Dear design office,

We sell to small firms that keep a few servers and switches in one rack. They lose data when the mains fails and have little rack space, so we want a 1U rackmount lithium-ion UPS for 230 V. We expect to sell 4,000 a year. It is a middle-priced product: buyers compare prices, but they also look at the finish.

It must carry 1,000 W (1,400 VA) as a sine wave, for at least 5 minutes at full load. Our loads ride through a gap of 15 ms. They are rated for 200 to 240 V, while the mains on many sites wanders between 185 and 260 V; that must not run the battery down.

It must fit a 1U space (44.45 mm), pass 450 mm between the posts and be at most 650 mm deep without mains plugs. One person mounts it, so 16 kg at most. It lies on rails whose ledges are 2 mm thick and reach 9 mm under each side. Our ear kit needs M4 threads in the sides at 70 mm pitch, 18 mm above the underside.

At the rear we need a C14 inlet, six C13 outlets (three always on, three switched in two groups), an RJ45 serial port, USB type B, a remote-off contact and a blanked slot for our network card (opening 61 x 27 mm, two M3 threads 70.6 mm apart).

The battery must come out at the front with an ordinary screwdriver while mains feeds the loads, and weigh under 6 kg. Status and settings must be available at the front.

Racks are indoors, with aisle air up to 40 °C. Air must run front to rear and leave at most 20 K warmer. IEC 62040-1 applies.

We cut, fold, weld and machine metal and assemble electronics ourselves. Our suppliers cast, mould, extrude, stamp, coat and plate, and make circuit boards, wound parts and cable sets.

Regards,
Product management

# The design

**What the brief comes down to**

- Output: I size for 1,100 W and 1,550 VA, a tenth above the request. That is 1,550 / 230 = 6.7 A.
- Battery: I estimate 209 W of loss at full load on battery, so the pack gives 1,309 W. At 38.4 V that is 34 A; near 30 V, almost flat, it is 44 A.
- Height: a case of 43.2 mm leaves 1.25 mm in the rack unit. Less two 1 mm sheets, 41.2 mm remains inside.
- Plugs: a plug may need 50 N to leave a C13 outlet, and the rear panel must take that both ways.

**Design decisions**

1. **Correct the mains, convert only when it fails.** A double converter has no gap, but two stages of 95% lose about 108 W at 1,000 W all year. The loads allow 15 ms, so relays can switch over. An autotransformer with 200 and 230 V taps raises 185 V to 213 V and lowers 260 V to 226 V, before losses. I estimate 33 W lost on plain mains.

2. **Invert through ferrite.** A 50 Hz transformer could do the inverter's work and the tap changing. Even at 5 kg/kVA it weighs 7.75 kg. In place of the 2.4 kg autotransformer and the 0.35 kg ferrite one, it brings the unit to 18.6 kg, over the limit. A 2+2 : 24 turn push-pull transformer gives 360 V from 30 V, above the 325 V peak of the mains.

3. **Lay the cells down, in pairs.** I choose LiFePO4 for its thermal stability. A 26650 cell is 65.2 mm long, so it cannot stand in 41.2 mm. Twelve single cells hold 96 Wh: at 1,000 W plus losses, 4.8 minutes. Twelve pairs hold 192 Wh and give 8.8 minutes at 1,100 W. They form two bricks with the battery board between them, in a pack 197 mm wide, 366 long and 31 high.

4. **Give the battery one front corner.** The pack bay takes 369 mm of depth behind the steel front, the mains area 150 behind that, and the bezels 35 in front: 554 mm. The inverter lies beside the pack, with the autotransformer in front of it.

5. **Plug the pack at the front.** A self-mating connector at the far end would need depth, and only 2.5 mm is left there. Keyed plugs on leads sit behind a clip-on bezel instead. The pack slides on the 12 mm feet of two bay rails with 1 mm to spare each side. A ramped flange on the floor brace holds its far end down, also with 1 mm play. Two captive M3 screws hold its face plate.

6. **Make thin steel stiff across the case.** The rails carry the edges only. A bare 1 mm floor under 133 N over 420 mm would sag about 14 mm (5WL³/384EI, with I = 43 mm⁴). The floor brace, an upright wall, crosses the whole tray against this bending; the air baffle adds to it only up to the battery bay. The sag that remains is to be tested. The tray's edges are raised 2.4 mm, so the ledges cost no height.

7. **Take the plugs' forces at the top of the rear panel too.** Three screws hold its foot to the tray's lip. Two stays back it against a push. Four headed pins under the cover sit in keyholes of its top flange and take the pull. How far the panel gives at 50 N is to be tested. The cover drops on, slides 5 mm forward and takes five M4 screws a side; these threads also serve the ear kit.

8. **Lead the air through the heat sinks.** A 40 mm fan is the largest standard size that fits upright. I estimate 7.5 l/s against the case's resistance, which carries 8.5 W per kelvin in 40 °C air. Windows in the baffle and the brace line up with the two sinks. The autotransformer and the sinks do not work at the same time: one heats on a tap, the others on battery.

9. **Keep mains and safe wiring apart.** Each cross wall has one grommet for mains leads and another for low-voltage ones. Polycarbonate film 0.5 mm thick lines the steel under and over the live boards. Tray and rear panel each have an earth stud.

10. **Split the front at the battery's edge.** The display bezel stays screwed on. The battery bezel has a finger latch at its outer end and two ramped hooks at the seam. The grille covers the seam but is fixed to the battery bezel alone, so both come off together.

**How the pieces are made at 4,000 a year**

- Tray, front and rear panels, pack case and pack face: 1 mm galvanised steel (the pack face 1.5), turret punched and folded. The punch suits many holes of few sizes, and also forms the rear panel's tapped collars and the pack face's rib.
- Cover, bay rails, brace, baffle and pack lid: laser cut and folded, with plain holes only. All bends have an inside radius of one thickness.
- Stays, transformer feet and slot cover: small enough to blank in dies. The slot cover is powder coated.
- Bezels, grille, keys, card guide and cell holders: moulded in flame-rated PC-ABS, with draft and walls of about 1 to 2 mm.
- Collector strips: 14 a unit, 56,000 a year, so progressive dies form the weld dimples and cut the two outlines in 0.4 mm copper.
- Films, lens and badge: cut on steel-rule dies.
- Heat sinks: one extruded section, sawn, drilled and tapped.
- Bought: cells, fan, sockets, wound parts, display, switches, connectors and clinch hardware.

**Order of assembly**

1. Press nuts, standoffs and studs into the sheet parts.
2. Weld the rails, stays, cross walls, transformer feet and front panel to the tray.
3. Fit grommets, films and card guide.
4. Screw the transistors to their sinks, then solder them into the inverter board.
5. Fit both main boards, the battery leads and the autotransformer.
6. Build the rear panel, screw it on, snap in the outlets and wire them.
7. Fit the display bezel, then the cover.
8. Build the two bricks, close the pack, slide it in, plug it and clip on its bezel.

**Check against the brief**

| Target | Verdict |
|---|---|
| 1,000 W, 1,400 VA, sine | Sized for 1,100 W and 1,550 VA; to be tested |
| 5 minutes at full load | 8.8 calculated from nominal energy; to be tested, also with aged cells |
| Gap of 15 ms | About 10 estimated; to be tested |
| 185 to 260 V without battery, loads at 200 to 240 V | 213 and 226 V before losses; to be tested |
| 1U, 450 mm between posts | Met unloaded: 43.2 high, 442.4 over the screw heads; sag on the rails to be tested |
| 650 mm deep | Met: about 575 over the remote plug's wire loop |
| 16 kg | Met: 13.6 calculated |
| Rail ledges, ear kit | Met: edges 2.4 up over some 10 mm, for ledges 2 thick and 9 wide; M4 at 70 pitch, 18 up |
| Sockets, ports and card slot | Met: one C14; six C13, three always on and three switched as two and one; RJ45, USB B, remote contact; opening 61 x 27, M3 threads 70.6 apart |
| Front battery change | Access met: a finger latch, two plugs, two screws, one straight pull; the change with loads running is to be tested |
| Battery under 6 kg | Met: cells 1.9, steel about 1.6, the rest about 0.8, so some 4.3 |
| Display and settings in front | Met: LCD, three lamp windows, five keys |
| 40 °C aisle, 20 K rise | Front to rear; 18 K on battery, 12 K on a tap; airflow to be tested |
| IEC 62040-1 | To be tested |
| Middle price, finish | Not costed: parts and work are to be priced before release, and the finish judged on a sample |

**Trade-offs and open points**

- The 18 K counts on the cells soaking up some 55 W for a few minutes. In steady running, 209 W would warm the air by 25 K. This stays open: the outlet air must be measured over a full discharge, and if it passes 20 K, the fan must move more air.
- The autotransformer adds up to 65 W on a tap, and I estimate its winding at 130 °C. It is class H with a thermal fuse.
- The battery plug is rated 50 A and sees 44 A when the pack is nearly flat. How hot its contacts get in a 40 °C aisle has to be measured.
- There is one fan. Its tacho reports a stop, but nothing replaces it. What the control must then shut down, and how soon, is still to be worked out.

design.py (build123d, millimetres) builds the pieces and their assembly, and ends with product, the parts list, where each made piece names the folder of its shop programs. Its other words: bodies: what moves as one, the first standing still; joins: how the copies of a body hold; joints: a tree, each at 0 in the pose drawn; after: joints that move first; stops: copies that meet at the end of a range; cables: drawn only; order: each copy with the way it comes from, and how far; show: about six seconds of the product at work; comes_out: pulls right out; slack: loose by nature, but captive; limbs: a latch, tab or flap that bends as part of its piece; yearly: how many are made in a year; spec: the ratings, loads, sizes and flows of such a product; turn: leaves its place by turning; tools: tool points with their payload. Part 1 of 2:

FILE: design.py
"""1U line-interactive UPS, 1550 VA / 1100 W, with a LiFePO4 pack that slides out at the front."""
from functools import cache
from math import radians, tan

from build123d import *


# ---- Case. The rear face is y = 0.
W, D, H = 438, 554, 43.2
T, PLATE = 1, 1.5  # sheet, and the pack's face; bends have an inside radius of one thickness
FRONT = 519  # face of the steel chassis
STEP_X, STEP, STEP_RUN = 203.8, 2.4, 4.7  # the raised edges lie on shelf rails
WALL_X, WALL_TOP = W / 2 - T - 0.2, 41
FLANGE_X, FLANGE, REAR_FLANGE = 207, 14, 18  # top flanges of the panels
JOGGLE, LAP = 6, 5  # the front flange steps down, and laps under the cover
RELIEF, RELIEF_DEEP = 1.5, 2.5
SIDE_SCREWS = [(205 + 70 * i, 18) for i in range(5)]  # y, z; they also take the rail kit
TAB_Z, TAB = (7, 32.5), 5.2  # the cover's rear tabs
NUT_HOLE, NUT_EDGE, M4_NUT_HOLE, M4_POST_HOLE, CLEAR_M3, CLEAR_M4, COLLAR = 4.2, 4.8, 5.4, 7.1, 3.4, 4.5, 1.1
COVER_PINS, PIN, PIN_HEAD, COVER_SLIDE = [(x, 13) for x in (-110, 30, 122, 200)], 4, 7, 5  # in keyholes, they hold the cover down and take the plugs' pull
STAYS_X, STAY_L, STAY_H, STAY_FOOT = (-94.5, 44.5), 30, 39, 10  # they take the plugs' push

# ---- Walls across the case: the brace shuts the battery bay, and both lead the air through the sinks
BRACE_Y, BAFFLE_Y, BRACE_L, BRACE_FOOT, BRACE_TOP = 150, 408.5, 404, 13, 41.5
BRACE_AIR, BAFFLE_AIR, AIR_Z, CARD_WINDOW = (-104, -58), (-60.5, -19), (8, 38), (24, 12)
MAINS_WAY, BRACE_WAY, BAFFLE_WAY = (-7, 31), (-119, 24), (-73.5, 22)  # grommets, as x, z: one for mains, the others for safe circuits
CLIP, CLIP_BORE, CLIP_REACH, FLOOR_RUN_Y, BRACE_RUN_Z = 12, 7.2, 4.6, 37, 16

# ---- Rear face, as x, z
PANEL_LOW, TONGUE, LIP = 2.6, (-154, -33), 5.1
LIP_SCREWS = [(-203.3, 6.2), (-28.7, 6.2), (203.3, 6.2)]
SLOT, SLOT_COVER, SLOT_OPENING = (-166, 21.6), (67, 34), (61, 27)
SLOT_SCREWS, CARD_SCREWS = [(-20.5, 16.8), (20.5, -16.8)], [(-35.3, 0), (35.3, 0)]
INLET, INLET_CUT = (-106.8, 23.4), (20, 27.5)
EARTH, TRAY_EARTH, CRIMP_AT, CRIMP_L = (-124.5, 31.5), (-124, 23), 7.8, 10  # the tray's stud, as x, y
SPARE_THREADS = [(-123.6, 16.8), (-90, 16.8), (40.8, 22.5), (202.5, 22.5), (32.4, 10.4)]  # cord locks, earth point
FAN, FAN_SIZE, FAN_DEEP, FAN_BORE, FAN_HUB = (-66.8, 21.5), 40, 28, 38, 22
FAN_RIVETS, RIVET_HOLE = [(-16, 16), (16, -16)], 4.2  # fan 40 seat: holes on a 32 square
PORT_Z = 16.5  # top of the port board
RJ45_X, USB_X, REMOTE_X = -34.4, -10.6, 12.3
RJ45, USB, REMOTE, REMOTE_PITCH = (16, 13.6), (12, 11), (17.3, 8.6), 5.08
PORT_SCREWS = [(-21.5, 23.3), (-0.5, 23.3)]
OUTLETS, OUTLET_PITCH, OUTLET_FACE, OUTLET_CUT = [(85.2, 21.6), (159.4, 21.6)], 24.2, (74, 34.6), (72.8, 32.5)
IEC_PINS = [(-2, -7), (-2, 7), (2, 0)]  # IEC 60320 C13 face: live, neutral, earth

# ---- Front, as seen from the aisle: u to the right, v up from the middle, w outward
FACE = Plane((0, FRONT, H / 2), x_dir=(-1, 0, 0), z_dir=(0, 1, 0))
BEZEL, WALL, DRAFT, SEAM_U = D - FRONT, 2, 2, 14
GRILLE_U, GRILLE_W, LATTICE, DIAMOND = 95.5, 25, 3.68, 3.1
BADGE = (45, 19.5, 1.5)
GRILLE_SCREWS, WELLS = [(-92, 0), (-12, 0)], [(25, 11), (87, -11)]
LENS_U, LENS, LCD_U, LCD_VIEW, LCD_BODY = 148.8, (63, 38, 0.75), 149.5, (37, 26), (44, 31, 6.3)
LEDS = [(122, v) for v in (9, 0, -9)]
KEYS_U, KEYS_V, KEY, KEY_GAP, KEY_LIP = 192.5, 1, (10.1, 10.9), 0.4, 1.2
KEY_PITCH = (KEY[0] + KEY_GAP, KEY[1] + KEY_GAP)
KEYS = [(KEYS_U, KEYS_V + KEY_PITCH[1])] + [(KEYS_U + s * KEY_PITCH[0] / 2, KEYS_V - row * KEY_PITCH[1]) for row in (0, 1) for s in (-1, 1)]
SWITCH_H, KEY_TRAVEL, DISPLAY_W = 7.3, 0.25, 26.2
END_NOTCH, SEAM_NOTCH = (31, 18), (30, 18)  # for a finger; for the air from the battery bezel's vents
LATCH_U, LATCH_ROOT, LATCH_TIP, BARB, PEG = 212.5, 24, 6, 1.2, (-209.5, 12.6)
HOOK, HOOK_WIDE, HOOK_BARB, HOOK_SLOT = (1.1, 3.9), 7, 0.8, (8, 7.2)  # a pair, back to back in one slot
ARM, LATCH_WIDE, LATCH_SLOT, CATCH = 1.8, {-1: 14, 1: 18}, 3.4, T + 0.2  # the slot's far side stops the arm
PACK_SCREWS, FERRULE = [(-209.5, -12.6), (7, 13.4)], (4.8, 4)  # the ferrules that keep them captive, hole and height
UNHOOKED, UNDO = {"latch": 3.5, "upper hook": 2.7, "lower hook": 2.7}, 6 * 360  # degrees that free the bezel's arms and the pack's screws
LEAD_HOLE, DISPLAY_HOLE, PACK_HOLE, SIGNAL_HOLE = (6, -10), (88, 6), (-102, 0.6), (-195.3, -1.6)
WIDE_GROMMET, BIG_GROMMET, SMALL_GROMMET = (20, 15), (14, 12), (6, 4)  # hole, bore

# ---- Battery pack: 12 pairs of 26650 cells in series, 38.4 V, 5 Ah
PACK_X, PACK_W, PACK_L, PACK_Z, PACK_H, PACK_PLAY = 104.5, 197, 366, 2 * T, 30, 0.5
CELL_D, CELL_L, CELL_PITCH, CELLS, CELLS_Y, BRICK_X = 26.2, 65.2, 27.6, 12, 335, 59.2
CELL_Z = PACK_Z + T + (PACK_H - T) / 2
HOLDER_L, HOLDER_H, HOLDER_LIP, HOLDER_DEEP, RIM, RIM_H = 332.6, PACK_H - T, 1.2, 8, 2, 2.4
HOLDER_KEYS, HOLDER_KEY = [row * CELL_PITCH for row in (-5.5, -3.5, -1.5, 1.5, 3.5, 5.5)], 8
STRIP_T, STRIP_W, DIMPLE, DIMPLE_H, WIRE_H = 0.4, 24, 9, 1.6, 8
LID_FLANGE, HOLD_DOWN = 26, 130
RAIL_L, RAIL_X, RAIL_PILOTS = 367, PACK_W / 2 + 2 * PACK_PLAY, [(7, -150), (7, 150)]  # pilot holes for the welding jig
RAIL_Y = FRONT - RAIL_L / 2

# ---- Boards and what stands on them, from each board's corner
PCB, POST, FILM, WASHER = 1.6, 6, 0.5, 0.5
LEAD, TERMINAL, TERMINAL_H, LUG_T, LUG_L, LUG_D = 5.8, 10, 7, 1.5, 18, 7  # 10 mm2 leads, fine-stranded in silicone, with lugs on M4 terminals
TERMINAL_PINS, TERMINAL_DRILL = [(3.75 * i, 3.75 * j) for i in (-1, 0, 1) for j in (-1, 0, 1) if i or j], 1.6
MAINS_AT, MAINS_SIZE, FUSE_AT, CHARGER_W = (-70, 44, POST), (272, 104), (88, 16), 42  # the charger's wing lies left of the corner
MAINS_HOLES = [(u, v) for u in (5 - CHARGER_W, 95, 181, 267) for v in (5, 99)]
MAINS_TABS = {"N tap": 149.5, "200 V": 160.5, "230 V": 171.8, "L inverter": 187.3, "N inverter": 198, "N black": 208, "L black": 219,
              "L group 1": 231.3, "L group 2": 245.8, "N grey": 257}
MAINS_PADS = {"L in": (68, 16), "N in": (68, 31), **{name: (u, 52.5) for name, u in MAINS_TABS.items()}, "control": (140, 96), "charge": (-10, 14)}
INVERTER_AT, INVERTER_SIZE = (-204, 152, POST), (196, 254)
INVERTER_HOLES = [(12, 5), (64, 5), (191, 5), (5, 135), (72, 135), (191, 153)] + [(u, 249) for u in (12, 66, 140, 191)]
INVERTER_TERMINALS = {"B+": (92, 240), "B-": (130, 226)}
INVERTER_PADS = {"L": (176, 7), "N": (152, 7), "control": (24, 42), "charge": (56, 150), "port": (12, 24), "fan": (56, 24), "display": (28, 247), "pack": (50, 247)}
SINKS, SINK_L, SINK_H, SINK_SPINE, SINK_BASE = [(150, 200), (106, 47)], 90, 32, 6, 5  # push-pull stage, bridge
FINS, FIN, FIN_GAP, SINK_RELIEF = 5, 1.4, 4, 3  # the relief keeps the foot 4 from the transistors' pads
SINK_W, SINK_SCREW = SINK_SPINE + FINS * (FIN + FIN_GAP), SINK_SPINE + 2 * FIN + 2.5 * FIN_GAP
SINK_FEET, FET_ROW, FET_HOLE_Z = (-40, 40), (31.5, 10.5, -10.5, -31.5), 19.8
FERRITE, FERRITE_SIZE, CHOKE, CHOKE_D = (112, 122), (62, 56, 30), (166, 43), 44
FERRITE_PINS = [(pin, 22 * (pin - 2) + d, 24) for pin in (1, 2, 3) for d in (-4, 0, 4)] + [(4, 8, -24), (5, 22, -24)]  # number, u, v
CHOKE_PINS, WINDING_DRILL, LEG_PITCH, LEG_BACK = [(1, -19, 0), (2, 19, 0)], 2, 5.45, 2.7
PORT_AT, PORT_SIZE, PORT_PAD = (-45, 1.5, PORT_Z - PCB), (70, 39), (58, 34)
PORT_LEGS = [(RJ45_X, 5.7, 5.8, 3.25), (RJ45_X, 7.75, 2.7, 1.6), (USB_X, 6, 8.4, 2.3)]  # pairs of holes: middle, half span, v, diameter
DISPLAY_AT, DISPLAY_SIZE, DISPLAY_PAD = (111, -17.5, DISPLAY_W - PCB), (95, 35), (131, 0)
DISPLAY_SCREWS = [(u, v) for u in (115, 176.5) for v in (-13, 13)]
BMS_AT, BMS_SIZE = (PACK_X - 22, 165, PACK_Z + POST), (44, 300)
BMS_HOLES, BMS_POSTS = [(u, v) for u in (5, 39) for v in (5, 80, 226)] + [(19, 295)], [(22, 115), (22, 210)]  # two of the lid's posts pass through it
BMS_TERMINALS = {"B+": (7, 244), "B-": (32, 238), "P+": (7, 288), "P-": (32, 288), "link": (22, 62)}
BMS_PADS = {"signal": (22, 22), "lower brick": (36, 133), "upper brick": (8, 133)}
AVR, AVR_CORE, AVR_COIL, AVR_POST, AVR_FOOT = (-142.5, 455.5), (120, 88, 18), (76, 43, 33), 12, (16, 86)
AVR_HOLES = [(i * 52, j * 35) for i in (-1, 1) for j in (-1, 1)]
GUIDE_Y, GUIDE_L, GUIDE_W, GUIDE_H = 5.5, 143, 65, 31
CARD_Z = PCB + 6.35  # the card's middle over the posts, level with its socket's slot
GUIDE_SCREWS, GUIDE_LIPS, LIP_L, LIP_W = [(0, 20), (0, 124)], (30, 76, 122), 18, 2.4

UP = (Align.CENTER, Align.CENTER, Align.MIN)
DOWN = (Align.CENTER, Align.CENTER, Align.MAX)
REAR = Plane.XZ  # x, z, facing out of the rear


def shifted(origin, points):
    return [(origin[0] + a, origin[1] + b) for a, b in points]


BOARD_POSTS = shifted(MAINS_AT, MAINS_HOLES) + shifted(INVERTER_AT, INVERTER_HOLES)
GUIDE_POSTS = shifted((SLOT[0], GUIDE_Y), GUIDE_SCREWS)
REAR_THREADS = shifted(SLOT, SLOT_SCREWS + CARD_SCREWS) + SPARE_THREADS
LID_SCREWS = [(PACK_X + s * 77.5, y) for s in (-1, 1) for y in (FRONT - PACK_L + 8, FRONT - 9)] + shifted(BMS_AT, BMS_POSTS)
RAILS = [Pos(PACK_X - s * RAIL_X, RAIL_Y, T) * Rot(0, 0, 90 - 90 * s) for s in (1, -1)]
HOOKS = [Pos(HOOK[0], HOOK[1] + s * HOOK_SLOT[1] / 2) * Rot(0, 0, 90 * s) for s in (1, -1)]
FETS = [(u - FILM, v + d) for u, v in SINKS for d in FET_ROW]


def span(x, y, z, mode=Mode.ADD):
    """A box between two values on each axis."""
    with Locations((sum(x) / 2, sum(y) / 2, sum(z) / 2)):
        Box(abs(x[1] - x[0]), abs(y[1] - y[0]), abs(z[1] - z[0]), mode=mode)


def cut(x, y, z):
    span(x, y, z, Mode.SUBTRACT)


def folded(plane, points, start, end, t=T):
    """Sheet bent along a middle line, from start to end along the plane's normal."""
    line = [Vector(p) for p in points]
    ways = [(b - a).normalized() for a, b in zip(line, line[1:])]
    turns = list(zip(ways[:1] + ways, ways + ways[-1:]))
    mitres = [Vector(-(a + b).Y, (a + b).X) * (t / 2 / (1 + a.dot(b))) for a, b in turns]
    with BuildPart() as sheet:
        with BuildSketch(plane.offset(start)) as section:
            with BuildLine():
                Polyline([p + m for p, m in zip(line, mitres)] + [p - m for p, m in zip(line, mitres)][::-1], close=True)
            make_face()
            for p, m, (a, b) in list(zip(line, mitres, turns))[1:-1]:
                inward = m if a.cross(b).Z > 0 else -m
                fillet(section.vertices().sort_by_distance(p + inward)[0], t)
                fillet(section.vertices().sort_by_distance(p - inward)[0], 2 * t)
        extrude(amount=end - start)
    return sheet.part


def pierce(plane, points, d, deep=T):
    """Round holes from the plane into the work."""
    with Locations(*[plane * Pos(*p) for p in points]):
        Cylinder(d / 2, deep, align=DOWN, mode=Mode.SUBTRACT)


def collars(plane, points, thread):
    """Tapped collars, drawn away from the plane."""
    with Locations(*[plane * Pos(*p) for p in points]):
        Cylinder((thread + T) / 2, T + COLLAR, align=DOWN)
    pierce(plane, points, thread, T + COLLAR)


def tapered(width, height, at, start, end, draft, corner=0):
    """A block at (u, v) that narrows from the level start to the level end."""
    with BuildPart() as block:
        with BuildSketch(Plane.XY.offset(start)):
            with Locations(at):
                RectangleRounded(width, height, corner) if corner else Rectangle(width, height)
        extrude(amount=end - start, taper=draft)
    return block.part


# ================= Chassis =================
def side_plane(side, x):
    return Plane((side * x, 0, 0), x_dir=(0, side, 0), z_dir=(side, 0, 0))


def make_tray():
    half = [(STEP_X, T / 2), (STEP_X + STEP_RUN, STEP + T / 2), (WALL_X - T / 2, STEP + T / 2), (WALL_X - T / 2, WALL_TOP)]
    lip = [(RELIEF + 3, T / 2), (1.5 * T, T / 2), (1.5 * T, LIP)]
    left, middle, right = (x for x, _ in LIP_SCREWS)
    gap = (TONGUE[0] - 0.2, middle - NUT_EDGE)  # in the lip, behind the rear panel's tongue
    with BuildPart() as tray:
        add(folded(REAR, [(-x, z) for x, z in half[::-1]] + half, -FRONT, -6))
        span((-STEP_X + 1.2, STEP_X - 1.2), (4.5, 6), (0, T))
        for ends in ((left - NUT_EDGE, gap[0]), (gap[1], right + NUT_EDGE)):
            add(folded(Plane.YZ, lip, *ends))
        span((gap[0] + RELIEF, gap[1] - RELIEF), (T, 4.5), (0, T))
        for x, z in LIP_SCREWS:
            span((x - NUT_EDGE, x + NUT_EDGE), (T, 2 * T), (LIP, z + NUT_EDGE))
        pierce(REAR.offset(-T), LIP_SCREWS, NUT_HOLE)
        for side in (-1, 1):
            span((side * WALL_X, side * (WALL_X - T)), (T, 6), (TAB_Z[0], WALL_TOP))  # the rear panel bears here
            pierce(side_plane(side, WALL_X), [(side * y, z) for y, z in SIDE_SCREWS], M4_NUT_HOLE)
        pierce(Plane.XY.offset(T), BOARD_POSTS + GUIDE_POSTS, NUT_HOLE)
        pierce(Plane.XY.offset(T), [TRAY_EARTH], 4)
        for rail in RAILS:
            pierce(Plane(rail), RAIL_PILOTS, 3)
    return tray.part


def partition(y, right, air, way):
    """A wall from floor to cover, with a window in line with a heat sink and holes for two grommets."""
    web = (y - T / 2, y + T / 2)
    with BuildPart() as wall:
        add(folded(Plane.YZ, [(y - BRACE_FOOT, 1.5 * T), (y, 1.5 * T), (y, BRACE_TOP)], -BRACE_L / 2, min(right, BRACE_L / 2)))
        span((1.5 - WALL_X, right), web, (STEP + 3 * T, BRACE_TOP))
        cut(air, web, AIR_Z)
        pierce(REAR.offset(-web[0]), [way], WIDE_GROMMET[0])
        pierce(REAR.offset(-web[0]), [MAINS_WAY], BIG_GROMMET[0])
        pierce(Plane.XY.offset(2 * T), [p for p in BOARD_POSTS if 0 < y - p[1] < BRACE_FOOT], 6)
    return wall.part


def make_floor_brace():
    """It stiffens the floor and shuts the battery bay."""
    y, z, half = BRACE_Y, PACK_Z + PACK_H + 2.5 * T, HOLD_DOWN / 2
    with BuildPart() as brace:
        add(partition(y, WALL_X - 1.5, BRACE_AIR, BRACE_WAY))
        cut((PACK_X - half - RELIEF, PACK_X + half + RELIEF), (y - T, y + T), (z - 3, H))
        add(folded(Plane.YZ, [(y, z - 3), (y, z), (y + 8, z), (y + 14, z + 6)], PACK_X - half, PACK_X + half))
        with Locations((SLOT[0], y, POST + CARD_Z)):
            Box(CARD_WINDOW[0], T, CARD_WINDOW[1], mode=Mode.SUBTRACT)
    return brace.part


def make_air_baffle():
    return partition(BAFFLE_Y, PACK_X - RAIL_X - 1.5, BAFFLE_AIR, BAFFLE_WAY)


@cache
def make_panel_stay():
    """An angle on the floor, whose edge backs the rear panel above the tray's lip."""
    with BuildPart() as stay:
        add(folded(REAR, [(-STAY_FOOT, 1.5 * T), (0, 1.5 * T), (0, STAY_H)], -STAY_L, -6))
        span((-T / 2, T / 2), (T, 6), (LIP + 2, STAY_H))
    return stay.part


@cache
def make_transformer_foot():
    """A doubler on the floor, thick enough to clinch M4 standoffs."""
    with BuildPart() as foot:
        Box(*AVR_FOOT, PLATE, align=UP)
        pierce(Plane.XY.offset(PLATE), [(0, y) for _, y in AVR_HOLES[:2]], M4_POST_HOLE, PLATE)
    return foot.part


def make_cover():
    x, z = (W - T) / 2, H - T / 2
    with BuildPart() as cover:
        add(folded(REAR, [(-x, TAB_Z[0]), (-x, z), (x, z), (x, TAB_Z[0])], -FRONT, 0))
        cut((-FLANGE_X, FLANGE_X), (FRONT - FLANGE - 0.3, FRONT), (H - T, H))
        for side in (-1, 1):
            cut((side * x - T, side * x + T), (0, 1), (TAB_Z[0], TAB_Z[1] + RELIEF))
            add(folded(Plane.XY, [(side * x, 1), (side * x, -1.1), (side * (W / 2 - TAB), -1.1)], *TAB_Z))
            pierce(side_plane(side, W / 2), [(side * y, z) for y, z in SIDE_SCREWS], CLEAR_M4)
    return cover.part


def fan_slots():
    """Two rings of slots, parted by three bars that lie over the fan's struts."""
    with BuildSketch() as slots:
        for outer in (19, 13.6):
            Circle(outer)
            Circle(outer - 2.7, mode=Mode.SUBTRACT)
        for angle, near, far, start in ((31, 9.1, 11, -3), (-90, 7.6, 10.2, 0), (137, -1, 12, 0)):
            with Locations(Rot(0, 0, angle) * Pos(near, start)):
                Rectangle(far - near, 25, align=Align.MIN, mode=Mode.SUBTRACT)
    return slots.sketch


def make_rear_panel():
    top = H - T
    with BuildPart() as panel:
        span((-WALL_X, WALL_X), (0, T), (PANEL_LOW, WALL_TOP))
        span((-WALL_X + T, WALL_X - T), (0, T), (WALL_TOP, top))
        span(TONGUE, (0, T), (0, PANEL_LOW))
        # the top flange stops at the slot cover's screw and at the fan
        for a, b in ((-FLANGE_X + 0.5, -196), (-177, -90), (-44, FLANGE_X - 0.5)):
            cut((a - RELIEF, b + RELIEF), (0, T), (top - RELIEF_DEEP, top))
            add(folded(Plane.YZ, [(T / 2, top - RELIEF_DEEP), (T / 2, top - T / 2), (REAR_FLANGE, top - T / 2)], a, b))
        with BuildSketch(Plane.XY.offset(top)):
            with Locations(*[(x, y - COVER_SLIDE) for x, y in COVER_PINS]):
                Circle(PIN_HEAD / 2 + 0.4)
                SlotOverall(COVER_SLIDE + PIN / 2, PIN + 0.6, rotation=90, align=(Align.MIN, Align.CENTER))  # the pin seats at its end
        extrude(amount=-T, mode=Mode.SUBTRACT)
        with BuildSketch(REAR):
            (x0, z), (x1, _) = OUTLETS
            for at, size in ((SLOT, SLOT_OPENING), (INLET, INLET_CUT), (((x0 + x1) / 2, z), (x1 - x0 + OUTLET_CUT[0], OUTLET_CUT[1]))):
                with Locations(at):
                    Rectangle(*size)
            for x, (w, h) in ((RJ45_X, RJ45), (USB_X, USB), (REMOTE_X, REMOTE)):
                with Locations((x, PORT_Z + h / 2)):
                    Rectangle(w + 0.6, h + 0.6)
            with Locations(FAN):
                add(fan_slots())
        extrude(amount=-T, mode=Mode.SUBTRACT)
        pierce(REAR, LIP_SCREWS + PORT_SCREWS, CLEAR_M3)
        pierce(REAR, shifted(FAN, FAN_RIVETS), RIVET_HOLE)
        pierce(REAR, [EARTH], 4)
        collars(REAR, REAR_THREADS, 3)
    return panel.part


def make_slot_cover():
    with BuildPart() as cover:
        with BuildSketch():
            RectangleRounded(*SLOT_COVER, 3)
            with Locations(*CARD_SCREWS):
                Circle(4)
                Circle(2.2, mode=Mode.SUBTRACT)
            with Locations(*SLOT_SCREWS):
                Circle(3.6)
                Circle(CLEAR_M3 / 2, mode=Mode.SUBTRACT)
        extrude(amount=T)
    return cover.part

def make_front_panel():
    top, low, end, bay = H / 2, T - H / 2, WALL_X - T, PACK_W / 2 + PACK_PLAY
    foot = (18, STEP_X - 3)
    lap = [(top - 3, -T / 2), (top - T / 2, -T / 2), (top - T / 2, JOGGLE - FLANGE), (top - 1.5 * T, -FLANGE), (top - 1.5 * T, -FLANGE - LAP)]
    with BuildPart() as panel:
        span((-end + 3, end - 3), (STEP + 1.2 + low - T, top - RELIEF_DEEP), (-T, 0))
        span((bay - PACK_X, foot[0] - RELIEF), (low, low + 4), (-T, 0))
        add(folded(Plane.YZ, lap, -FLANGE_X + 0.3, FLANGE_X - 0.3))
        add(folded(Plane.YZ, [(low + 3, -T / 2), (low + T / 2, -T / 2), (low + T / 2, -FLANGE)], *foot))
        for side in (-1, 1):
            x = side * (end - T / 2)
            add(folded(Plane.XZ, [(side * (end - 3), -T / 2), (x, -T / 2), (x, -FLANGE)], -16, 16))
        cut((-PACK_X - bay, bay - PACK_X), (low, 16), (-T, 0))  # battery bay
        with BuildSketch():
            with Locations(HOOK):
                Rectangle(*HOOK_SLOT)
            for side, wide in LATCH_WIDE.items():
                with Locations((side * (LATCH_U - LATCH_SLOT / 2), 0)):
                    Rectangle(LATCH_SLOT, wide + 0.2)
            for u, columns in ((55.5, 7), (154.5, 14)):  # vents
                with Locations((u, 0)):
                    with GridLocations(7, 7, columns, 5):
                        Rectangle(5, 5)
        extrude(amount=-T, mode=Mode.SUBTRACT)
        pierce(Plane.XY, PACK_SCREWS + WELLS, NUT_HOLE)
        pierce(Plane.XY, [PEG], 3.6)
        pierce(Plane.XY, [LEAD_HOLE, DISPLAY_HOLE], BIG_GROMMET[0])
    return panel.part


@cache
def make_bay_rail():
    """An angle that walls the bay and carries the cover."""
    end = RAIL_L / 2
    with BuildPart() as rail:
        add(folded(REAR, [(12, T / 2), (-T / 2, T / 2), (-T / 2, H - 2 * T)], -end, end))
        for side in (-1, 1):
            cut((-T, 2.5), (side * end, side * (end - RELIEF)), (0, H))
            cut((-T, 0), (side * end, side * (end - FLANGE - LAP - 2)), (H - 2 * T - RELIEF, H))
        pierce(Plane.XY.offset(T), RAIL_PILOTS, 3)
    return rail.part


def under_lip(y):
    """The room under a pair of the guide's lips, which opens toward the slot."""
    with BuildPart() as room:
        with BuildSketch(Plane.YZ):
            Polygon((y - LIP_L, 0), (y + LIP_L, 0), (y + LIP_L, CARD_Z + 1), (y, CARD_Z + 1), (y - LIP_L, CARD_Z + 7), align=None)
        extrude(amount=GUIDE_W, both=True)
    return room.part


def make_card_guide():
    """Trough for the optional network card, which runs on two ribs and under lips, all with ramps."""
    inner, rib = GUIDE_W / 2 - WALL, CARD_Z - 1
    with BuildPart() as guide:
        for side in (-1, 1):
            add(tapered(1.4, GUIDE_L - 2, (side * (inner - 6), GUIDE_L / 2), WALL, rib, 1))
        with BuildSketch(Plane.YZ):
            Polygon((0, WALL + 0.5), (14, rib), (0, rib), align=None)
        extrude(amount=inner, both=True, mode=Mode.SUBTRACT)
        add(tapered(GUIDE_W, GUIDE_L, (0, GUIDE_L / 2), WALL, 0, 1))
        for side in (-1, 1):
            add(tapered(WALL, GUIDE_L, (side * (inner + WALL / 2), GUIDE_L / 2), WALL, GUIDE_H, 0.6))
            for y in GUIDE_LIPS:
                lip = tapered(LIP_W + 1, LIP_L, (side * (inner - (LIP_W - 1) / 2), y), CARD_Z, CARD_Z + 7, 1)
                add((lip & Pos(0, 0, WALL) * under_lip(y)) - under_lip(y))
                cut((side * (inner - LIP_W - 1), side * (inner + 0.1)), (y - LIP_L / 2 - 1, y + LIP_L / 2 + 1), (0, WALL))
        pierce(Plane.XY.offset(WALL), GUIDE_SCREWS, CLEAR_M3, WALL)
    return guide.part


def insulator(areas, holes=(), windows=()):
    """Adhesive film between the steel and what is live."""
    with BuildPart() as film:
        with BuildSketch() as outline:
            for boxes, mode in ((areas, Mode.ADD), (windows, Mode.SUBTRACT)):
                for x0, y0, x1, y1 in boxes:
                    with Locations((x0, y0)):
                        Rectangle(x1 - x0, y1 - y0, align=Align.MIN, mode=mode)
            fillet(outline.vertices(), 1.5)
            if holes:
                with Locations(*holes):
                    Circle(2.5, mode=Mode.SUBTRACT)
        extrude(amount=FILM)
    return film.part


MAINS_AREA = (MAINS_AT[0] - CHARGER_W - 2, MAINS_AT[1] - 0.5, MAINS_AT[0] + MAINS_SIZE[0] + 1)
INVERTER_AREA = (INVERTER_AT[0] + 0.5, BRACE_Y + 1, INVERTER_AT[0] + INVERTER_SIZE[0] + 4)


def make_floor_film():
    return insulator([(*MAINS_AREA, BRACE_Y - BRACE_FOOT - 0.5)], shifted(MAINS_AT, MAINS_HOLES[::2]))


def make_inverter_film():
    return insulator([(*INVERTER_AREA, BAFFLE_Y - BRACE_FOOT - 0.5)], shifted(INVERTER_AT, INVERTER_HOLES[:6]))


def make_transformer_film():
    x, y = AVR_COIL[0] / 2 + 5, AVR_CORE[1] / 2
    return insulator([(-x, -y, x, y)])


def make_roof_film():
    return insulator([(*MAINS_AREA, BRACE_Y + 3), (*INVERTER_AREA, FRONT - FLANGE - LAP - 0.5)])


# ================= Bezels =================
@cache
def skin(inset):
    """The whole front, or its inside."""
    with BuildPart() as block:
        add(tapered(W - 2 * inset, H - 2 * inset, (0, 0), 0, BEZEL - inset, DRAFT))
        fillet(block.edges().filter_by_position(Axis.Z, 1, BEZEL), 1 if inset < 1 else 0.5)
    return block.part


@cache
def bezel_block(side, inset=0):
    """One bezel as a solid, stepped back under the grille. The battery bezel (-1) is open toward the seam."""
    start = SEAM_U + side * 0.2 + (inset if side > 0 else 2 * inset)
    with BuildPart() as block:
        add(skin(inset))
        add(tapered(W, 2 * H, (start + side * W / 2, 0), 0, BEZEL, 0.6), mode=Mode.INTERSECT)
        add(tapered(2 * (GRILLE_U + 0.4 + inset), 2 * H, (0, 0), BEZEL, GRILLE_W - inset, 1), mode=Mode.SUBTRACT)
    return block.part


def diamonds(keep):
    """The vent lattice, where keep(u, v) holds."""
    with BuildSketch() as vents:
        with Locations(*[(i * LATTICE, j * LATTICE) for j in range(-4, 5) for i in range(-24, 25) if (i + j) % 2 and keep(i * LATTICE, j * LATTICE)]):
            Rectangle(DIAMOND, DIAMOND, rotation=45)
    return vents.sketch


def catch(ramp):
    """The room for a sheet's edge behind a barb; with a ramp, the barb pulls off."""
    with BuildSketch(Plane.XZ) as room:
        Polygon((-1, ramp - CATCH), (3, -3 * ramp - CATCH), (3, 2), (-1, 2), align=None)
    return room.sketch


def latch(root, wide, barb, thick=ARM, ramp=0):
    """A ribbed arm with a pointed tip, whose barb takes a sheet's edge at u = 0."""
    drafted = (root + CATCH) * tan(radians(0.5))
    with BuildPart() as arm:
        add(tapered(barb + 1, 2.6, (barb / 2 - 0.5 + drafted, 0), root, -LATCH_TIP, 0.5))
        extrude(catch(ramp), amount=2, both=True, mode=Mode.SUBTRACT)
        add(tapered(thick, wide, (drafted - 0.1 - thick / 2, 0), root, -LATCH_TIP, 0.5))
        with BuildSketch(Plane.XZ):
            Polygon((-0.1, -LATCH_TIP), (3, -LATCH_TIP), (3, -0.5), align=None)
        extrude(amount=wide, both=True, mode=Mode.SUBTRACT)
        with BuildSketch(Plane.YZ):
            Polygon((wide / 2 - 2, -LATCH_TIP), (wide / 2, -LATCH_TIP), (wide / 2, -2), align=None)
            mirror(about=Plane.YZ)
        extrude(amount=3, both=True, mode=Mode.SUBTRACT)
    return arm.part


def end_notch(side):
    return tapered(4 * WALL, END_NOTCH[0], (side * W / 2, 0), 0, END_NOTCH[1], 3)


def seam_notch():
    return tapered(4 * WALL, SEAM_NOTCH[0], (SEAM_U + WALL / 2, -3.5), 0, SEAM_NOTCH[1], 3)


def bezel_shell(side):
    """Hollow bezel with the finger notch and the latch at its outer end."""
    with BuildPart() as shell:
        add(bezel_block(side))
        add(bezel_block(side, WALL), mode=Mode.SUBTRACT)
        add(end_notch(side), mode=Mode.SUBTRACT)
        add(Pos(side * LATCH_U, 0) * Rot(0, 0, 90 - 90 * side) * latch(BEZEL - WALL, LATCH_WIDE[side], BARB, WALL if side > 0 else ARM))
        add(tapered(5.5, 1.2, (side * (LATCH_U + 2), 0), BEZEL - WALL, LATCH_ROOT, 0.5))  # the web that shortens the arm
    return shell.part


def bosses(points, start, end):
    """Bosses for 2.2 tapping screws, from a wall at the level start."""
    with Locations(*[(*p, end) for p in points]):
        Cone(2.2, 2.35, start - end, align=UP)
        Cone(0.92, 0.85, start - end, align=UP, mode=Mode.SUBTRACT)


def make_display_bezel():
    with BuildPart() as bezel:
        add(bezel_shell(1))
        add(seam_notch(), mode=Mode.SUBTRACT)
        with Locations(*WELLS):
            Cone(4.7, 5.3, GRILLE_W - WALL, align=UP)
        with Locations(*[(*p, WALL) for p in WELLS]):
            Cone(3.3, 3.9, GRILLE_W - WALL, align=UP, mode=Mode.SUBTRACT)
        pierce(Plane.XY.offset(WALL), WELLS, CLEAR_M3, WALL)
        bosses(DISPLAY_SCREWS, BEZEL - WALL, DISPLAY_W)
        with BuildSketch(Plane.XY.offset(GRILLE_W)):
            add(diamonds(lambda u, v: u > SEAM_U + 6 and all(abs(complex(u - a, v - b)) > 8 for a, b in WELLS)))
        extrude(amount=-WALL, mode=Mode.SUBTRACT)
        with BuildSketch(Plane.XY.offset(BEZEL)):
            with Locations((LCD_U, 0)):
                Rectangle(*LCD_VIEW)
            with Locations(*LEDS):
                Circle(1.7)
            with Locations((KEYS_U, KEYS_V)):
                Rectangle(2 * KEY_PITCH[0] + KEY_GAP, 3 * KEY_PITCH[1] + KEY_GAP)
        extrude(amount=-WALL, mode=Mode.SUBTRACT)
        with Locations((LENS_U, 0, BEZEL)):
            Box(LENS[0] + 0.4, LENS[1] + 0.4, LENS[2], align=DOWN, mode=Mode.SUBTRACT)
    return bezel.part


def make_battery_bezel():
    with BuildPart() as bezel:
        add(bezel_shell(-1))
        add([place * latch(GRILLE_W - WALL, HOOK_WIDE, HOOK_BARB, ramp=1) for place in HOOKS])
        with Locations((*PEG, -4)):
            Cone(1.5, 1.85, BEZEL - WALL + 4, align=UP)
            Cone(0.4, 1.5, 5, align=DOWN)
        with BuildSketch(Plane.XY.offset(GRILLE_W)):
            add(diamonds(lambda u, v: -85 < u < -20))
        extrude(amount=-WALL, mode=Mode.SUBTRACT)
        pierce(Plane.XY.offset(GRILLE_W), GRILLE_SCREWS, 2.5, WALL)
    return bezel.part


def grille_block(inset=0):
    with BuildPart() as block:
        add(skin(inset))
        add(tapered(2 * (GRILLE_U - inset), 2 * H, (0, 0), GRILLE_W, BEZEL, 1), mode=Mode.INTERSECT)
    return block.part


def make_grille():
    with BuildPart() as grille:
        add(grille_block())
        add(grille_block(WALL), mode=Mode.SUBTRACT)
        bosses(GRILLE_SCREWS, BEZEL - WALL, GRILLE_W)
        with BuildSketch(Plane.XY.offset(BEZEL)):
            add(diamonds(lambda u, v: abs(u) > BADGE[0] / 2 or abs(v) > BADGE[1] / 2))
        extrude(amount=-WALL, mode=Mode.SUBTRACT)
    return grille.part


def plaque(width, height, thick):
    with BuildPart() as flat:
        with BuildSketch():
            RectangleRounded(width, height, 0.8)
        extrude(amount=thick)
    return flat.part


def make_badge():
    return plaque(*BADGE)


def make_lens():
    return plaque(*LENS)


@cache
def key_cap(width, sides):
    """A cap whose socket presses on the switch's square head, which ends at z = 0; lips behind the bezel keep it captive."""
    top = BEZEL - DISPLAY_W - SWITCH_H
    with BuildPart() as key:
        add(tapered(width, KEY[1], (0, 0), -2, top, 1, 0.8))
        fillet(key.edges().group_by(Axis.Z)[-1], 0.4)
        for side in sides:
            add(tapered(2 * KEY_LIP, KEY[1] - 3, (side * width / 2, 0), -2, -1, 1))
        add(tapered(width - 2.4, KEY[1] - 2.4, (0, 0), -2, 0, 1), mode=Mode.SUBTRACT)
        Cylinder(2.7, 2, align=DOWN)
        Box(2.36, 2.36, 2, align=DOWN, mode=Mode.SUBTRACT)
    return key.part


def make_power_key():
    return key_cap(KEY[0] + KEY_PITCH[0], (-1, 1))


def make_menu_key():
    return key_cap(KEY[0], (1,))


# ================= Battery pack =================
SOCKETS_X = [PACK_X + b * BRICK_X + s * (CELL_L - HOLDER_DEEP) / 2 for b in (-1, 1) for s in (-1, 1)]


def make_pack_case():
    x0, x1, y0 = PACK_X - PACK_W / 2, PACK_X + PACK_W / 2, FRONT - PACK_L
    low, top = PACK_Z + T / 2, PACK_Z + PACK_H
    with BuildPart() as case:
        add(folded(REAR, [(x0 + T / 2, top), (x0 + T / 2, low), (x1 - T / 2, low), (x1 - T / 2, top)], 3 - FRONT, -y0 - 3))
        add(folded(Plane.YZ, [(y0 + T / 2, top), (y0 + T / 2, low), (FRONT - T / 2, low), (FRONT - T / 2, top)], x0 + 3.5, x1 - 3.5))
        pierce(Plane.XY.offset(PACK_Z + T), LID_SCREWS + shifted(BMS_AT, BMS_HOLES), NUT_HOLE)
        pierce(FACE, [PACK_HOLE], BIG_GROMMET[0])
        pierce(FACE, [SIGNAL_HOLE], SMALL_GROMMET[0])
        with Locations(*[(x, CELLS_Y + y, PACK_Z) for x in SOCKETS_X for y in HOLDER_KEYS]):
            Box(HOLDER_DEEP + 0.6, HOLDER_KEY + 0.6, T, align=UP, mode=Mode.SUBTRACT)
    return case.part


def make_pack_lid():
    x0, x1 = (PACK_X + s * (PACK_W / 2 - 1.5 * T - 0.3) for s in (-1, 1))  # its flanges hang inside the case, and back the bricks
    with BuildPart() as lid:
        add(folded(REAR, [(x0, -LID_FLANGE), (x0, T / 2), (x1, T / 2), (x1, -LID_FLANGE)], 0.3 - FRONT, PACK_L - FRONT))
        pierce(Plane.XY.offset(T), LID_SCREWS, CLEAR_M3)
    return lid.part


@cache
def make_pack_liner():
    """It lines floor and lid between the outer holders; the inner ones stand in its windows."""
    near, far, end = BRICK_X - CELL_L / 2, BRICK_X + CELL_L / 2 - HOLDER_DEEP - 0.5, HOLDER_L / 2 + 1.5
    sides = [sorted((PACK_X + s * (near - HOLDER_LIP - RIM_H - 0.3), PACK_X + s * (near + HOLDER_DEEP + 0.5))) for s in (-1, 1)]
    return insulator([(PACK_X - far, FRONT - PACK_L + 2 * T, PACK_X + far, FRONT - 2 * T)], LID_SCREWS + shifted(BMS_AT, BMS_HOLES),
                     [(x0, CELLS_Y - end, x1, CELLS_Y + end) for x0, x1 in sides])


RIB, RIB_SIZE, PULL_TAB = (-160, 2), (44, 15, 1.5), (-127, 14, 13)  # the tab's u, height and reach


def make_pack_face():
    (u, high, reach), v = PULL_TAB, PACK_HOLE[1]
    edge = H / 2 - WALL - 0.4  # the bezel's walls bear on it
    with BuildPart() as plate:
        span((-213.5, 12), (-edge, edge), (0, PLATE))
        cut((-213.5, -206.5), (-LATCH_WIDE[-1] / 2 - 0.3, edge), (0, PLATE))
        cut((-4, 12), (-edge, 9), (0, PLATE))
        cut((-16, -4), (-1, 9), (0, PLATE))
        cut((-203, -190.5), (-8, 13), (0, PLATE))
        with BuildSketch():
            with Locations((u - 1, v)):
                Rectangle(35.5, 17.5, align=(Align.MIN, Align.CENTER))
            with Locations((u + 34.5, v)):
                Circle(17.5 / 2)
        extrude(amount=PLATE, mode=Mode.SUBTRACT)
        add(folded(Plane.XZ, [(u - 1, PLATE / 2), (u + 2, PLATE / 2), (u + 2, reach)], -v - high / 2, -v + high / 2, PLATE))
        for level, mode in ((PLATE, Mode.ADD), (0, Mode.SUBTRACT)):
            add(tapered(RIB_SIZE[0] + 2 * RIB_SIZE[2], RIB_SIZE[1] + 2 * RIB_SIZE[2], RIB, level, level + RIB_SIZE[2], 45, 2 + RIB_SIZE[2]), mode=mode)
        pierce(Plane.XY.offset(PLATE), PACK_SCREWS, FERRULE[0], PLATE)
    return plate.part


@cache
def make_cell_holder():
    """A row of sockets for the cells' ends, with keys for the case's floor, a rim round the strips, and holes for the sense wires."""
    rim = -HOLDER_LIP - RIM_H
    with BuildPart() as holder:
        add(tapered(HOLDER_L, HOLDER_H, (0, 0), 0, rim, 1, 3))
        add(tapered(HOLDER_L - 2 * RIM, HOLDER_H - 2 * RIM, (0, 0), rim, -HOLDER_LIP, 1, 1), mode=Mode.SUBTRACT)
        add([tapered(HOLDER_KEY, 4, (x, 1.05 - HOLDER_H / 2), 0, HOLDER_DEEP, 0.6) for x in HOLDER_KEYS])
        with GridLocations(CELL_PITCH, 0, CELLS, 1):
            Cone(HOLDER_H / 2 - 0.03, HOLDER_H / 2 - 0.16, HOLDER_DEEP, align=UP)
            Cone(CELL_D / 2 + 0.15, CELL_D / 2 + 0.25, HOLDER_DEEP, align=UP, mode=Mode.SUBTRACT)
            Cylinder(9, HOLDER_LIP, align=DOWN, mode=Mode.SUBTRACT)
        pierce(Plane.XY, [(row * CELL_PITCH, WIRE_H) for row in (-4, 0, 4)], 2.4, HOLDER_LIP)
    return holder.part


def rim_cover(notches=()):
    """Film on a holder's rim, which boxes the strips in; notches are (row, width)."""
    x, y = HOLDER_L / 2 - 0.5, HOLDER_H / 2 - FILM - 0.1
    return insulator([(-x, -y, x, y)], windows=[(row * CELL_PITCH - w / 2, WIRE_H - w / 2, row * CELL_PITCH + w / 2, y) for row, w in notches])


@cache
def make_outer_cover():
    return rim_cover()


@cache
def make_inner_cover():
    return rim_cover([(row, 4) for row in range(-4, 5, 2)] + [(row, LEAD + 0.7) for row in (-5, 5)])


@cache
def collector(cells, hole):
    """A strip with a dimple for each cell, and a hole for its wire."""
    with BuildPart() as strip:
        with BuildSketch():
            RectangleRounded(cells * CELL_PITCH - 6, STRIP_W, 2)
            with Locations((0, WIRE_H)):
                Circle(hole / 2, mode=Mode.SUBTRACT)
        extrude(amount=-STRIP_T)
        for level, mode in ((0, Mode.ADD), (-STRIP_T, Mode.SUBTRACT)):
            with Locations((0, 0, level)):
                with GridLocations(CELL_PITCH, 0, cells, 1):
                    Cone(DIMPLE / 2 + DIMPLE_H, DIMPLE / 2, DIMPLE_H, align=UP, mode=mode)
    return strip.part


def make_link_strip():
    return collector(4, 3.5)


def make_end_strip():
    return collector(2, 4.8)


# ================= Boards and heat sinks =================
def board(size, *drilled, wing=0):
    """A bare board with its large holes, as (places, diameter)."""
    with BuildPart() as bare:
        span((-wing, size[0]), (0, size[1]), (0, PCB))
        for holes, d in drilled:
            pierce(Plane.XY.offset(PCB), holes, d, PCB)
    return bare.part


SINK_HOLES = [(u + SINK_SCREW, v + d) for u, v in SINKS for d in SINK_FEET]
DISPLAY_HOLES = shifted((-DISPLAY_AT[0], -DISPLAY_AT[1]), DISPLAY_SCREWS)


def terminal_holes(terminals):
    return [p for at in terminals.values() for p in shifted(at, TERMINAL_PINS)], TERMINAL_DRILL


def make_mains_board():
    return board(MAINS_SIZE, (MAINS_HOLES, 3.2), ([FUSE_AT], 2.7), wing=CHARGER_W)


def make_inverter_board():
    windings = shifted(FERRITE, [p[1:] for p in FERRITE_PINS]) + shifted(CHOKE, [p[1:] for p in CHOKE_PINS])
    legs = [(u - LEG_BACK, v + i * LEG_PITCH) for u, v in FETS for i in (-1, 0, 1)]
    return board(INVERTER_SIZE, (INVERTER_HOLES + SINK_HOLES + [CHOKE], 3.2), terminal_holes(INVERTER_TERMINALS), (windings, WINDING_DRILL), (legs, 1.5))


def make_port_board():
    return board(PORT_SIZE, *[([(x - PORT_AT[0] + s * half, v) for s in (-1, 1)], d) for x, half, v, d in PORT_LEGS])


def make_display_board():
    return board(DISPLAY_SIZE, (DISPLAY_HOLES, 2.5))

def make_battery_board():
    return board(BMS_SIZE, (BMS_HOLES, 3.2), (BMS_POSTS, 6.4), terminal_holes(BMS_TERMINALS))


def sink_profile():
    """A spine for the transistors, and upright fins on a base."""
    with BuildSketch() as profile:
        Rectangle(SINK_W, SINK_H, align=Align.MIN)
        with Locations(*[(SINK_SPINE + i * (FIN + FIN_GAP), SINK_BASE) for i in range(FINS)]):
            Rectangle(FIN_GAP, SINK_H, align=Align.MIN, mode=Mode.SUBTRACT)
        Rectangle(SINK_RELIEF, SINK_RELIEF, align=Align.MIN, mode=Mode.SUBTRACT)
        fillet(profile.vertices(), 0.4)
    return profile.sketch


@cache
def make_heat_sink():
    with BuildPart() as sink:
        with BuildSketch(Plane.XZ):
            add(sink_profile())
        extrude(amount=SINK_L / 2, both=True)
        pierce(Plane.YZ.offset(SINK_SPINE), [(y, FET_HOLE_Z) for y in FET_ROW], 3, SINK_SPINE)
        pierce(Plane.XY.offset(SINK_BASE), [(SINK_SCREW, y) for y in SINK_FEET], 3, SINK_BASE)
    return sink.part


@cache
def make_thermal_pad():
    with BuildPart() as pad:
        add(plaque(SINK_L - 4, 26, FILM))
        pierce(Plane.XY.offset(FILM), [(y, FET_HOLE_Z - 16) for y in FET_ROW], 3.2, FILM)
    return pad.part


# ================= Bought parts =================
@cache
def make_screw(d, length, head, high):
    """Pan head with a cross recess."""
    with BuildPart() as screw:
        Cylinder(head / 2, high, align=UP)
        fillet(screw.edges().group_by(Axis.Z)[-1], high * 0.55)
        with Locations((0, 0, high)):
            Box(d, d / 4, high / 2, align=DOWN, mode=Mode.SUBTRACT)
            Box(d / 4, d, high / 2, align=DOWN, mode=Mode.SUBTRACT)
        Cylinder(d / 2, length, align=DOWN)
    return screw.part


@cache
def make_sleeve(bore, *steps):
    """A turned part from (diameter, from, to) steps: nuts, standoffs, studs, grommets."""
    with BuildPart() as sleeve:
        for d, start, end in steps:
            with Locations((0, 0, start)):
                Cylinder(d / 2, end - start, align=UP)
        if bore:
            Hole(bore / 2)
    return sleeve.part


def make_grommet(hole, bore):
    return make_sleeve(bore, (hole + 3, -T - 1.5, -T), (hole, -T, 0), (hole + 3, 0, 1.5))


def make_tie(bore):
    """A cable tie behind a grommet takes a pull off the terminals."""
    with BuildPart() as tie:
        add(make_sleeve(bore, (bore + 2.2, -2.5, 0)))
        span((bore / 2 + 0.5, bore / 2 + 4), (-2, 2), (-3.5, 0))
    return tie.part


@cache
def make_weld_pin():
    """The bevel leads its head under the rear panel's flange."""
    with BuildPart() as pin:
        with Locations((0, 0, -T - 0.2)):
            Cylinder(PIN_HEAD / 2, 1.5, align=DOWN)
        chamfer(pin.edges().group_by(Axis.Z)[-1], 0.7)
        Cylinder(PIN / 2, T + 0.2, align=DOWN)
    return pin.part


@cache
def make_cable_clip():
    with BuildPart() as clip:
        Box(CLIP, CLIP, 1, align=UP)
        with BuildSketch(Plane.XZ):
            with Locations((0, CLIP_REACH)):
                Circle(CLIP_REACH - 0.1)
                Circle(CLIP_BORE / 2 - 0.05, mode=Mode.SUBTRACT)
        extrude(amount=3, both=True)
    return clip.part


@cache
def make_nut():
    with BuildPart() as nut:
        with BuildSketch():
            RegularPolygon(3.5, 6, major_radius=False)
            Circle(2, mode=Mode.SUBTRACT)
        extrude(amount=3.2)
    return nut.part


@cache
def make_ring_terminal():
    """Bent at a right angle: its crimp stands beside the stud."""
    with BuildPart() as terminal:
        Cylinder(4.25, 0.8, align=UP)
        span((0, CRIMP_AT), (-1.7, 1.7), (0, 0.8))
        with Locations((CRIMP_AT, 0, 0)):
            Cylinder(2, CRIMP_L, align=UP)
        Hole(2.15)
    return terminal.part


@cache
def make_cable_lug():
    with BuildPart() as lug:
        Cylinder(5.5, LUG_T, align=UP)
        span((0, 9), (-LUG_D / 2, LUG_D / 2), (0, LUG_T))
        with Locations((LUG_L, 0, LUG_D / 2 + 0.1)):
            Cylinder(LUG_D / 2, 11, rotation=(0, 90, 0), align=DOWN)
        Hole(2.15)
    return lug.part


@cache
def make_board_terminal():
    with BuildPart() as terminal:
        Box(TERMINAL, TERMINAL, TERMINAL_H, align=UP)
        Hole(2)
    return terminal.part


def iec_shape(width, height, bevel, corner):
    """The IEC 60320 outline, bevelled on the earth side, +x."""
    with BuildSketch() as shape:
        Rectangle(width, height)
        chamfer(shape.vertices().group_by(Axis.X)[-1], bevel)
        fillet(shape.vertices().group_by(Axis.X)[0], corner)
    return shape.sketch


def snaps(x, reach, steps=((0.6, T), (0.6, T))):
    with BuildPart() as barbs:
        with BuildSketch(Plane.YZ.offset(x)):
            for side, (barb, grip) in zip((-1, 1), steps):
                corners = [(side * (reach - 0.5), -grip - 0.05), (side * (reach - 0.5), -grip - 8), (side * (reach + barb), -grip - 0.05)]
                Polygon(*corners[::side], align=None)
        extrude(amount=3, both=True)
    return barbs.part


def make_inlet():
    """IEC 60320 C14."""
    with BuildPart() as inlet:
        add(tapered(23.6, 30.6, (0, 0), 0, 3, 0, 1))
        add(tapered(INLET_CUT[0] - 0.3, INLET_CUT[1] - 0.3, (0, 0), -17, 0, 0, 1))
        with BuildSketch(Plane.XY.offset(3)):
            add(iec_shape(16.3, 24.25, 4.8, 2.5))
        extrude(amount=-17, mode=Mode.SUBTRACT)
        for (x, y), length in zip(IEC_PINS, (12, 12, 15)):
            span((x - 2, x + 2), (y - 1, y + 1), (-14, length - 14))
            span((x - 3.15, x + 3.15), (y - 0.4, y + 0.4), (-25, -17))
        add(snaps(0, INLET_CUT[1] / 2))
    return inlet.part


@cache
def make_outlets():
    """Three IEC 60320 C13 faces in one snap-in strip; its stepped barbs take the panel above, and panel and tray below."""
    ways = [(i * OUTLET_PITCH, 0) for i in (-1, 0, 1)]
    pins = [p for way in ways for p in shifted(way, IEC_PINS)]
    with BuildPart() as strip:
        add(tapered(*OUTLET_FACE, (0, 0), 0, 2, 0, 1))
        add(tapered(OUTLET_CUT[0] - 0.3, OUTLET_CUT[1] - 0.3, (0, 0), -20, 0, 0, 1))
        with BuildSketch(Plane.XY.offset(2)):
            with Locations(*ways):
                add(iec_shape(22.6, 30.6, 6.7, 5.5))
                add(iec_shape(15.8, 23, 5, 3.5), mode=Mode.SUBTRACT)
            with Locations(*pins):
                Rectangle(5, 2.4)
        extrude(amount=-18, mode=Mode.SUBTRACT)
        with Locations(*[(*p, -20) for p in pins]):
            Box(6.3, 0.8, 8, align=DOWN)
        add([snaps(x, OUTLET_CUT[1] / 2, ((1.3, 2 * T), (0.8, T))) for x in (-OUTLET_PITCH, OUTLET_PITCH)])
    return strip.part


def make_fan_frame():
    with BuildPart() as frame:
        with BuildSketch(Plane.XY, Plane.XY.offset(3.5 - FAN_DEEP)):
            RectangleRounded(FAN_SIZE, FAN_SIZE, 3)
        extrude(amount=-3.5)
        Cylinder(FAN_SIZE / 2 - 0.2, FAN_DEEP, align=DOWN)
        with GridLocations(32, 32, 2, 2):
            Hole(1.75)
        Hole(FAN_BORE / 2)
        Cylinder(FAN_HUB / 2, 2.5, align=DOWN)
        for angle in (31, -90, 137):
            with Locations(Rot(0, 0, angle) * Pos(9.5, 8.2)):
                Box(2, 16.4, 2.5, align=DOWN)
    return frame.part


def make_fan_rotor():
    with BuildPart() as rotor:
        with PolarLocations(14, 5):
            Box(10, 0.9, 22, rotation=(35, 0, 0))
        Cylinder(FAN_BORE / 2 - 0.6, 24, mode=Mode.INTERSECT)
        Cylinder(FAN_HUB / 2, 24.4)
    return rotor.part


def socket_body(size, deep, proud=0.5):
    """A socket that stands on the port board and looks through the rear panel."""
    span((-size[0] / 2, size[0] / 2), (0, size[1]), (proud - deep, proud))


def make_serial_jack():
    """RJ45 jack, latch down."""
    with BuildPart() as jack:
        socket_body(RJ45, 17.5)
        cut((-5.95, 5.95), (4.6, 11.4), (-10.7, 0.5))
        cut((-3.15, 3.15), (3, 4.6), (-10.7, 0.5))
        cut((-2.03, 2.03), (1.4, 3), (-1.9, 0.5))
        cut((-3.15, 3.15), (1.4, 3), (-10.7, -1.9))
    return jack.part


def make_usb_socket():
    """USB type B."""
    with BuildPart() as socket:
        socket_body(USB, 16.3)
        with BuildSketch(Plane.XY.offset(0.5)) as mouth:
            with Locations((0, 5.8)):
                Rectangle(8.45, 7.8)
                chamfer(mouth.vertices().group_by(Axis.Y)[-1], 1.5)
                Rectangle(5.6, 3.2, mode=Mode.SUBTRACT)
        extrude(amount=-9, mode=Mode.SUBTRACT)
    return socket.part


def make_remote_header():
    with BuildPart() as header:
        socket_body(REMOTE, 13, 0)
        cut((-7.6, 7.6), (1, 7.6), (-8, 0))
    return header.part


def make_remote_plug():
    with BuildPart() as plug:
        span((-1.5 * REMOTE_PITCH, 1.5 * REMOTE_PITCH), (1, 7.6), (-8, 0))
        span((-8, 8), (-0.8, 9), (0, 10))
        span((-7.8, 7.8), (9, 15), (0.5, 7.5))
        with Locations(*[(i * REMOTE_PITCH, 4.8, 10) for i in (-1, 0, 1)]):
            Box(2.8, 4, 6, align=DOWN, mode=Mode.SUBTRACT)
        pierce(Plane.ZX.offset(15), [(4, i * REMOTE_PITCH) for i in (-1, 0, 1)], 3.6, 3)
    return plug.part


@cache
def make_port_bracket():
    high = PORT_SCREWS[0][1] - PORT_Z
    with BuildPart() as bracket:
        span((-2.8, 2.8), (-3, 3), (-7, 0))
        span((-1.25, 1.25), (-high, -3), (-7, 0))
        Hole(1.5)
    return bracket.part


@cache
def make_transistor():
    """TO-247, its back on x = 0."""
    with BuildPart() as part:
        span((-5, 0), (-8, 8), (FET_HOLE_Z - 14.8, FET_HOLE_Z + 6.2))
        with Locations(*[(-LEG_BACK, i * LEG_PITCH) for i in (-1, 0, 1)]):
            Box(0.6, 1.2, FET_HOLE_Z - 14, align=UP)
            Cone(1.25, 0.7, 0.8, align=UP)  # solder
        pierce(Plane.YZ, [(0, FET_HOLE_Z)], 3.6, 5)
    return part.part


def make_ferrite():
    w, l, h = FERRITE_SIZE
    with BuildPart() as part:
        Box(w, l, 4, align=UP)
        span((-w / 2 + 3, w / 2 - 3), (-21, 21), (4, h - 5))
        span((-19, 19), (-l / 2 + 9, l / 2 - 9), (4, h))
    return part.part


def make_choke():
    """A toroid potted on a base, with a threaded insert."""
    with BuildPart() as part:
        Cylinder(CHOKE_D / 2, 24, align=UP)
        pierce(Plane.XY.offset(24), [(0, 0)], 14, 16)
        fillet(part.edges().group_by(Axis.Z)[-1], 4)
        Hole(1.5)
    return part.part


def make_autotransformer():
    w, l, h = AVR_CORE
    with BuildPart() as part:
        Box(w, l, h, align=UP)
        for side in (-1, 1):
            with BuildSketch(Plane.YZ):
                with Locations((side * l / 4, h / 2)):
                    RectangleRounded(*AVR_COIL[1:], 7)
            extrude(amount=AVR_COIL[0] / 2, both=True)
        pierce(Plane.XY.offset(h), AVR_HOLES, CLEAR_M4 + 0.5, h)
    return part.part


def make_lcd():
    return plaque(*LCD_BODY)
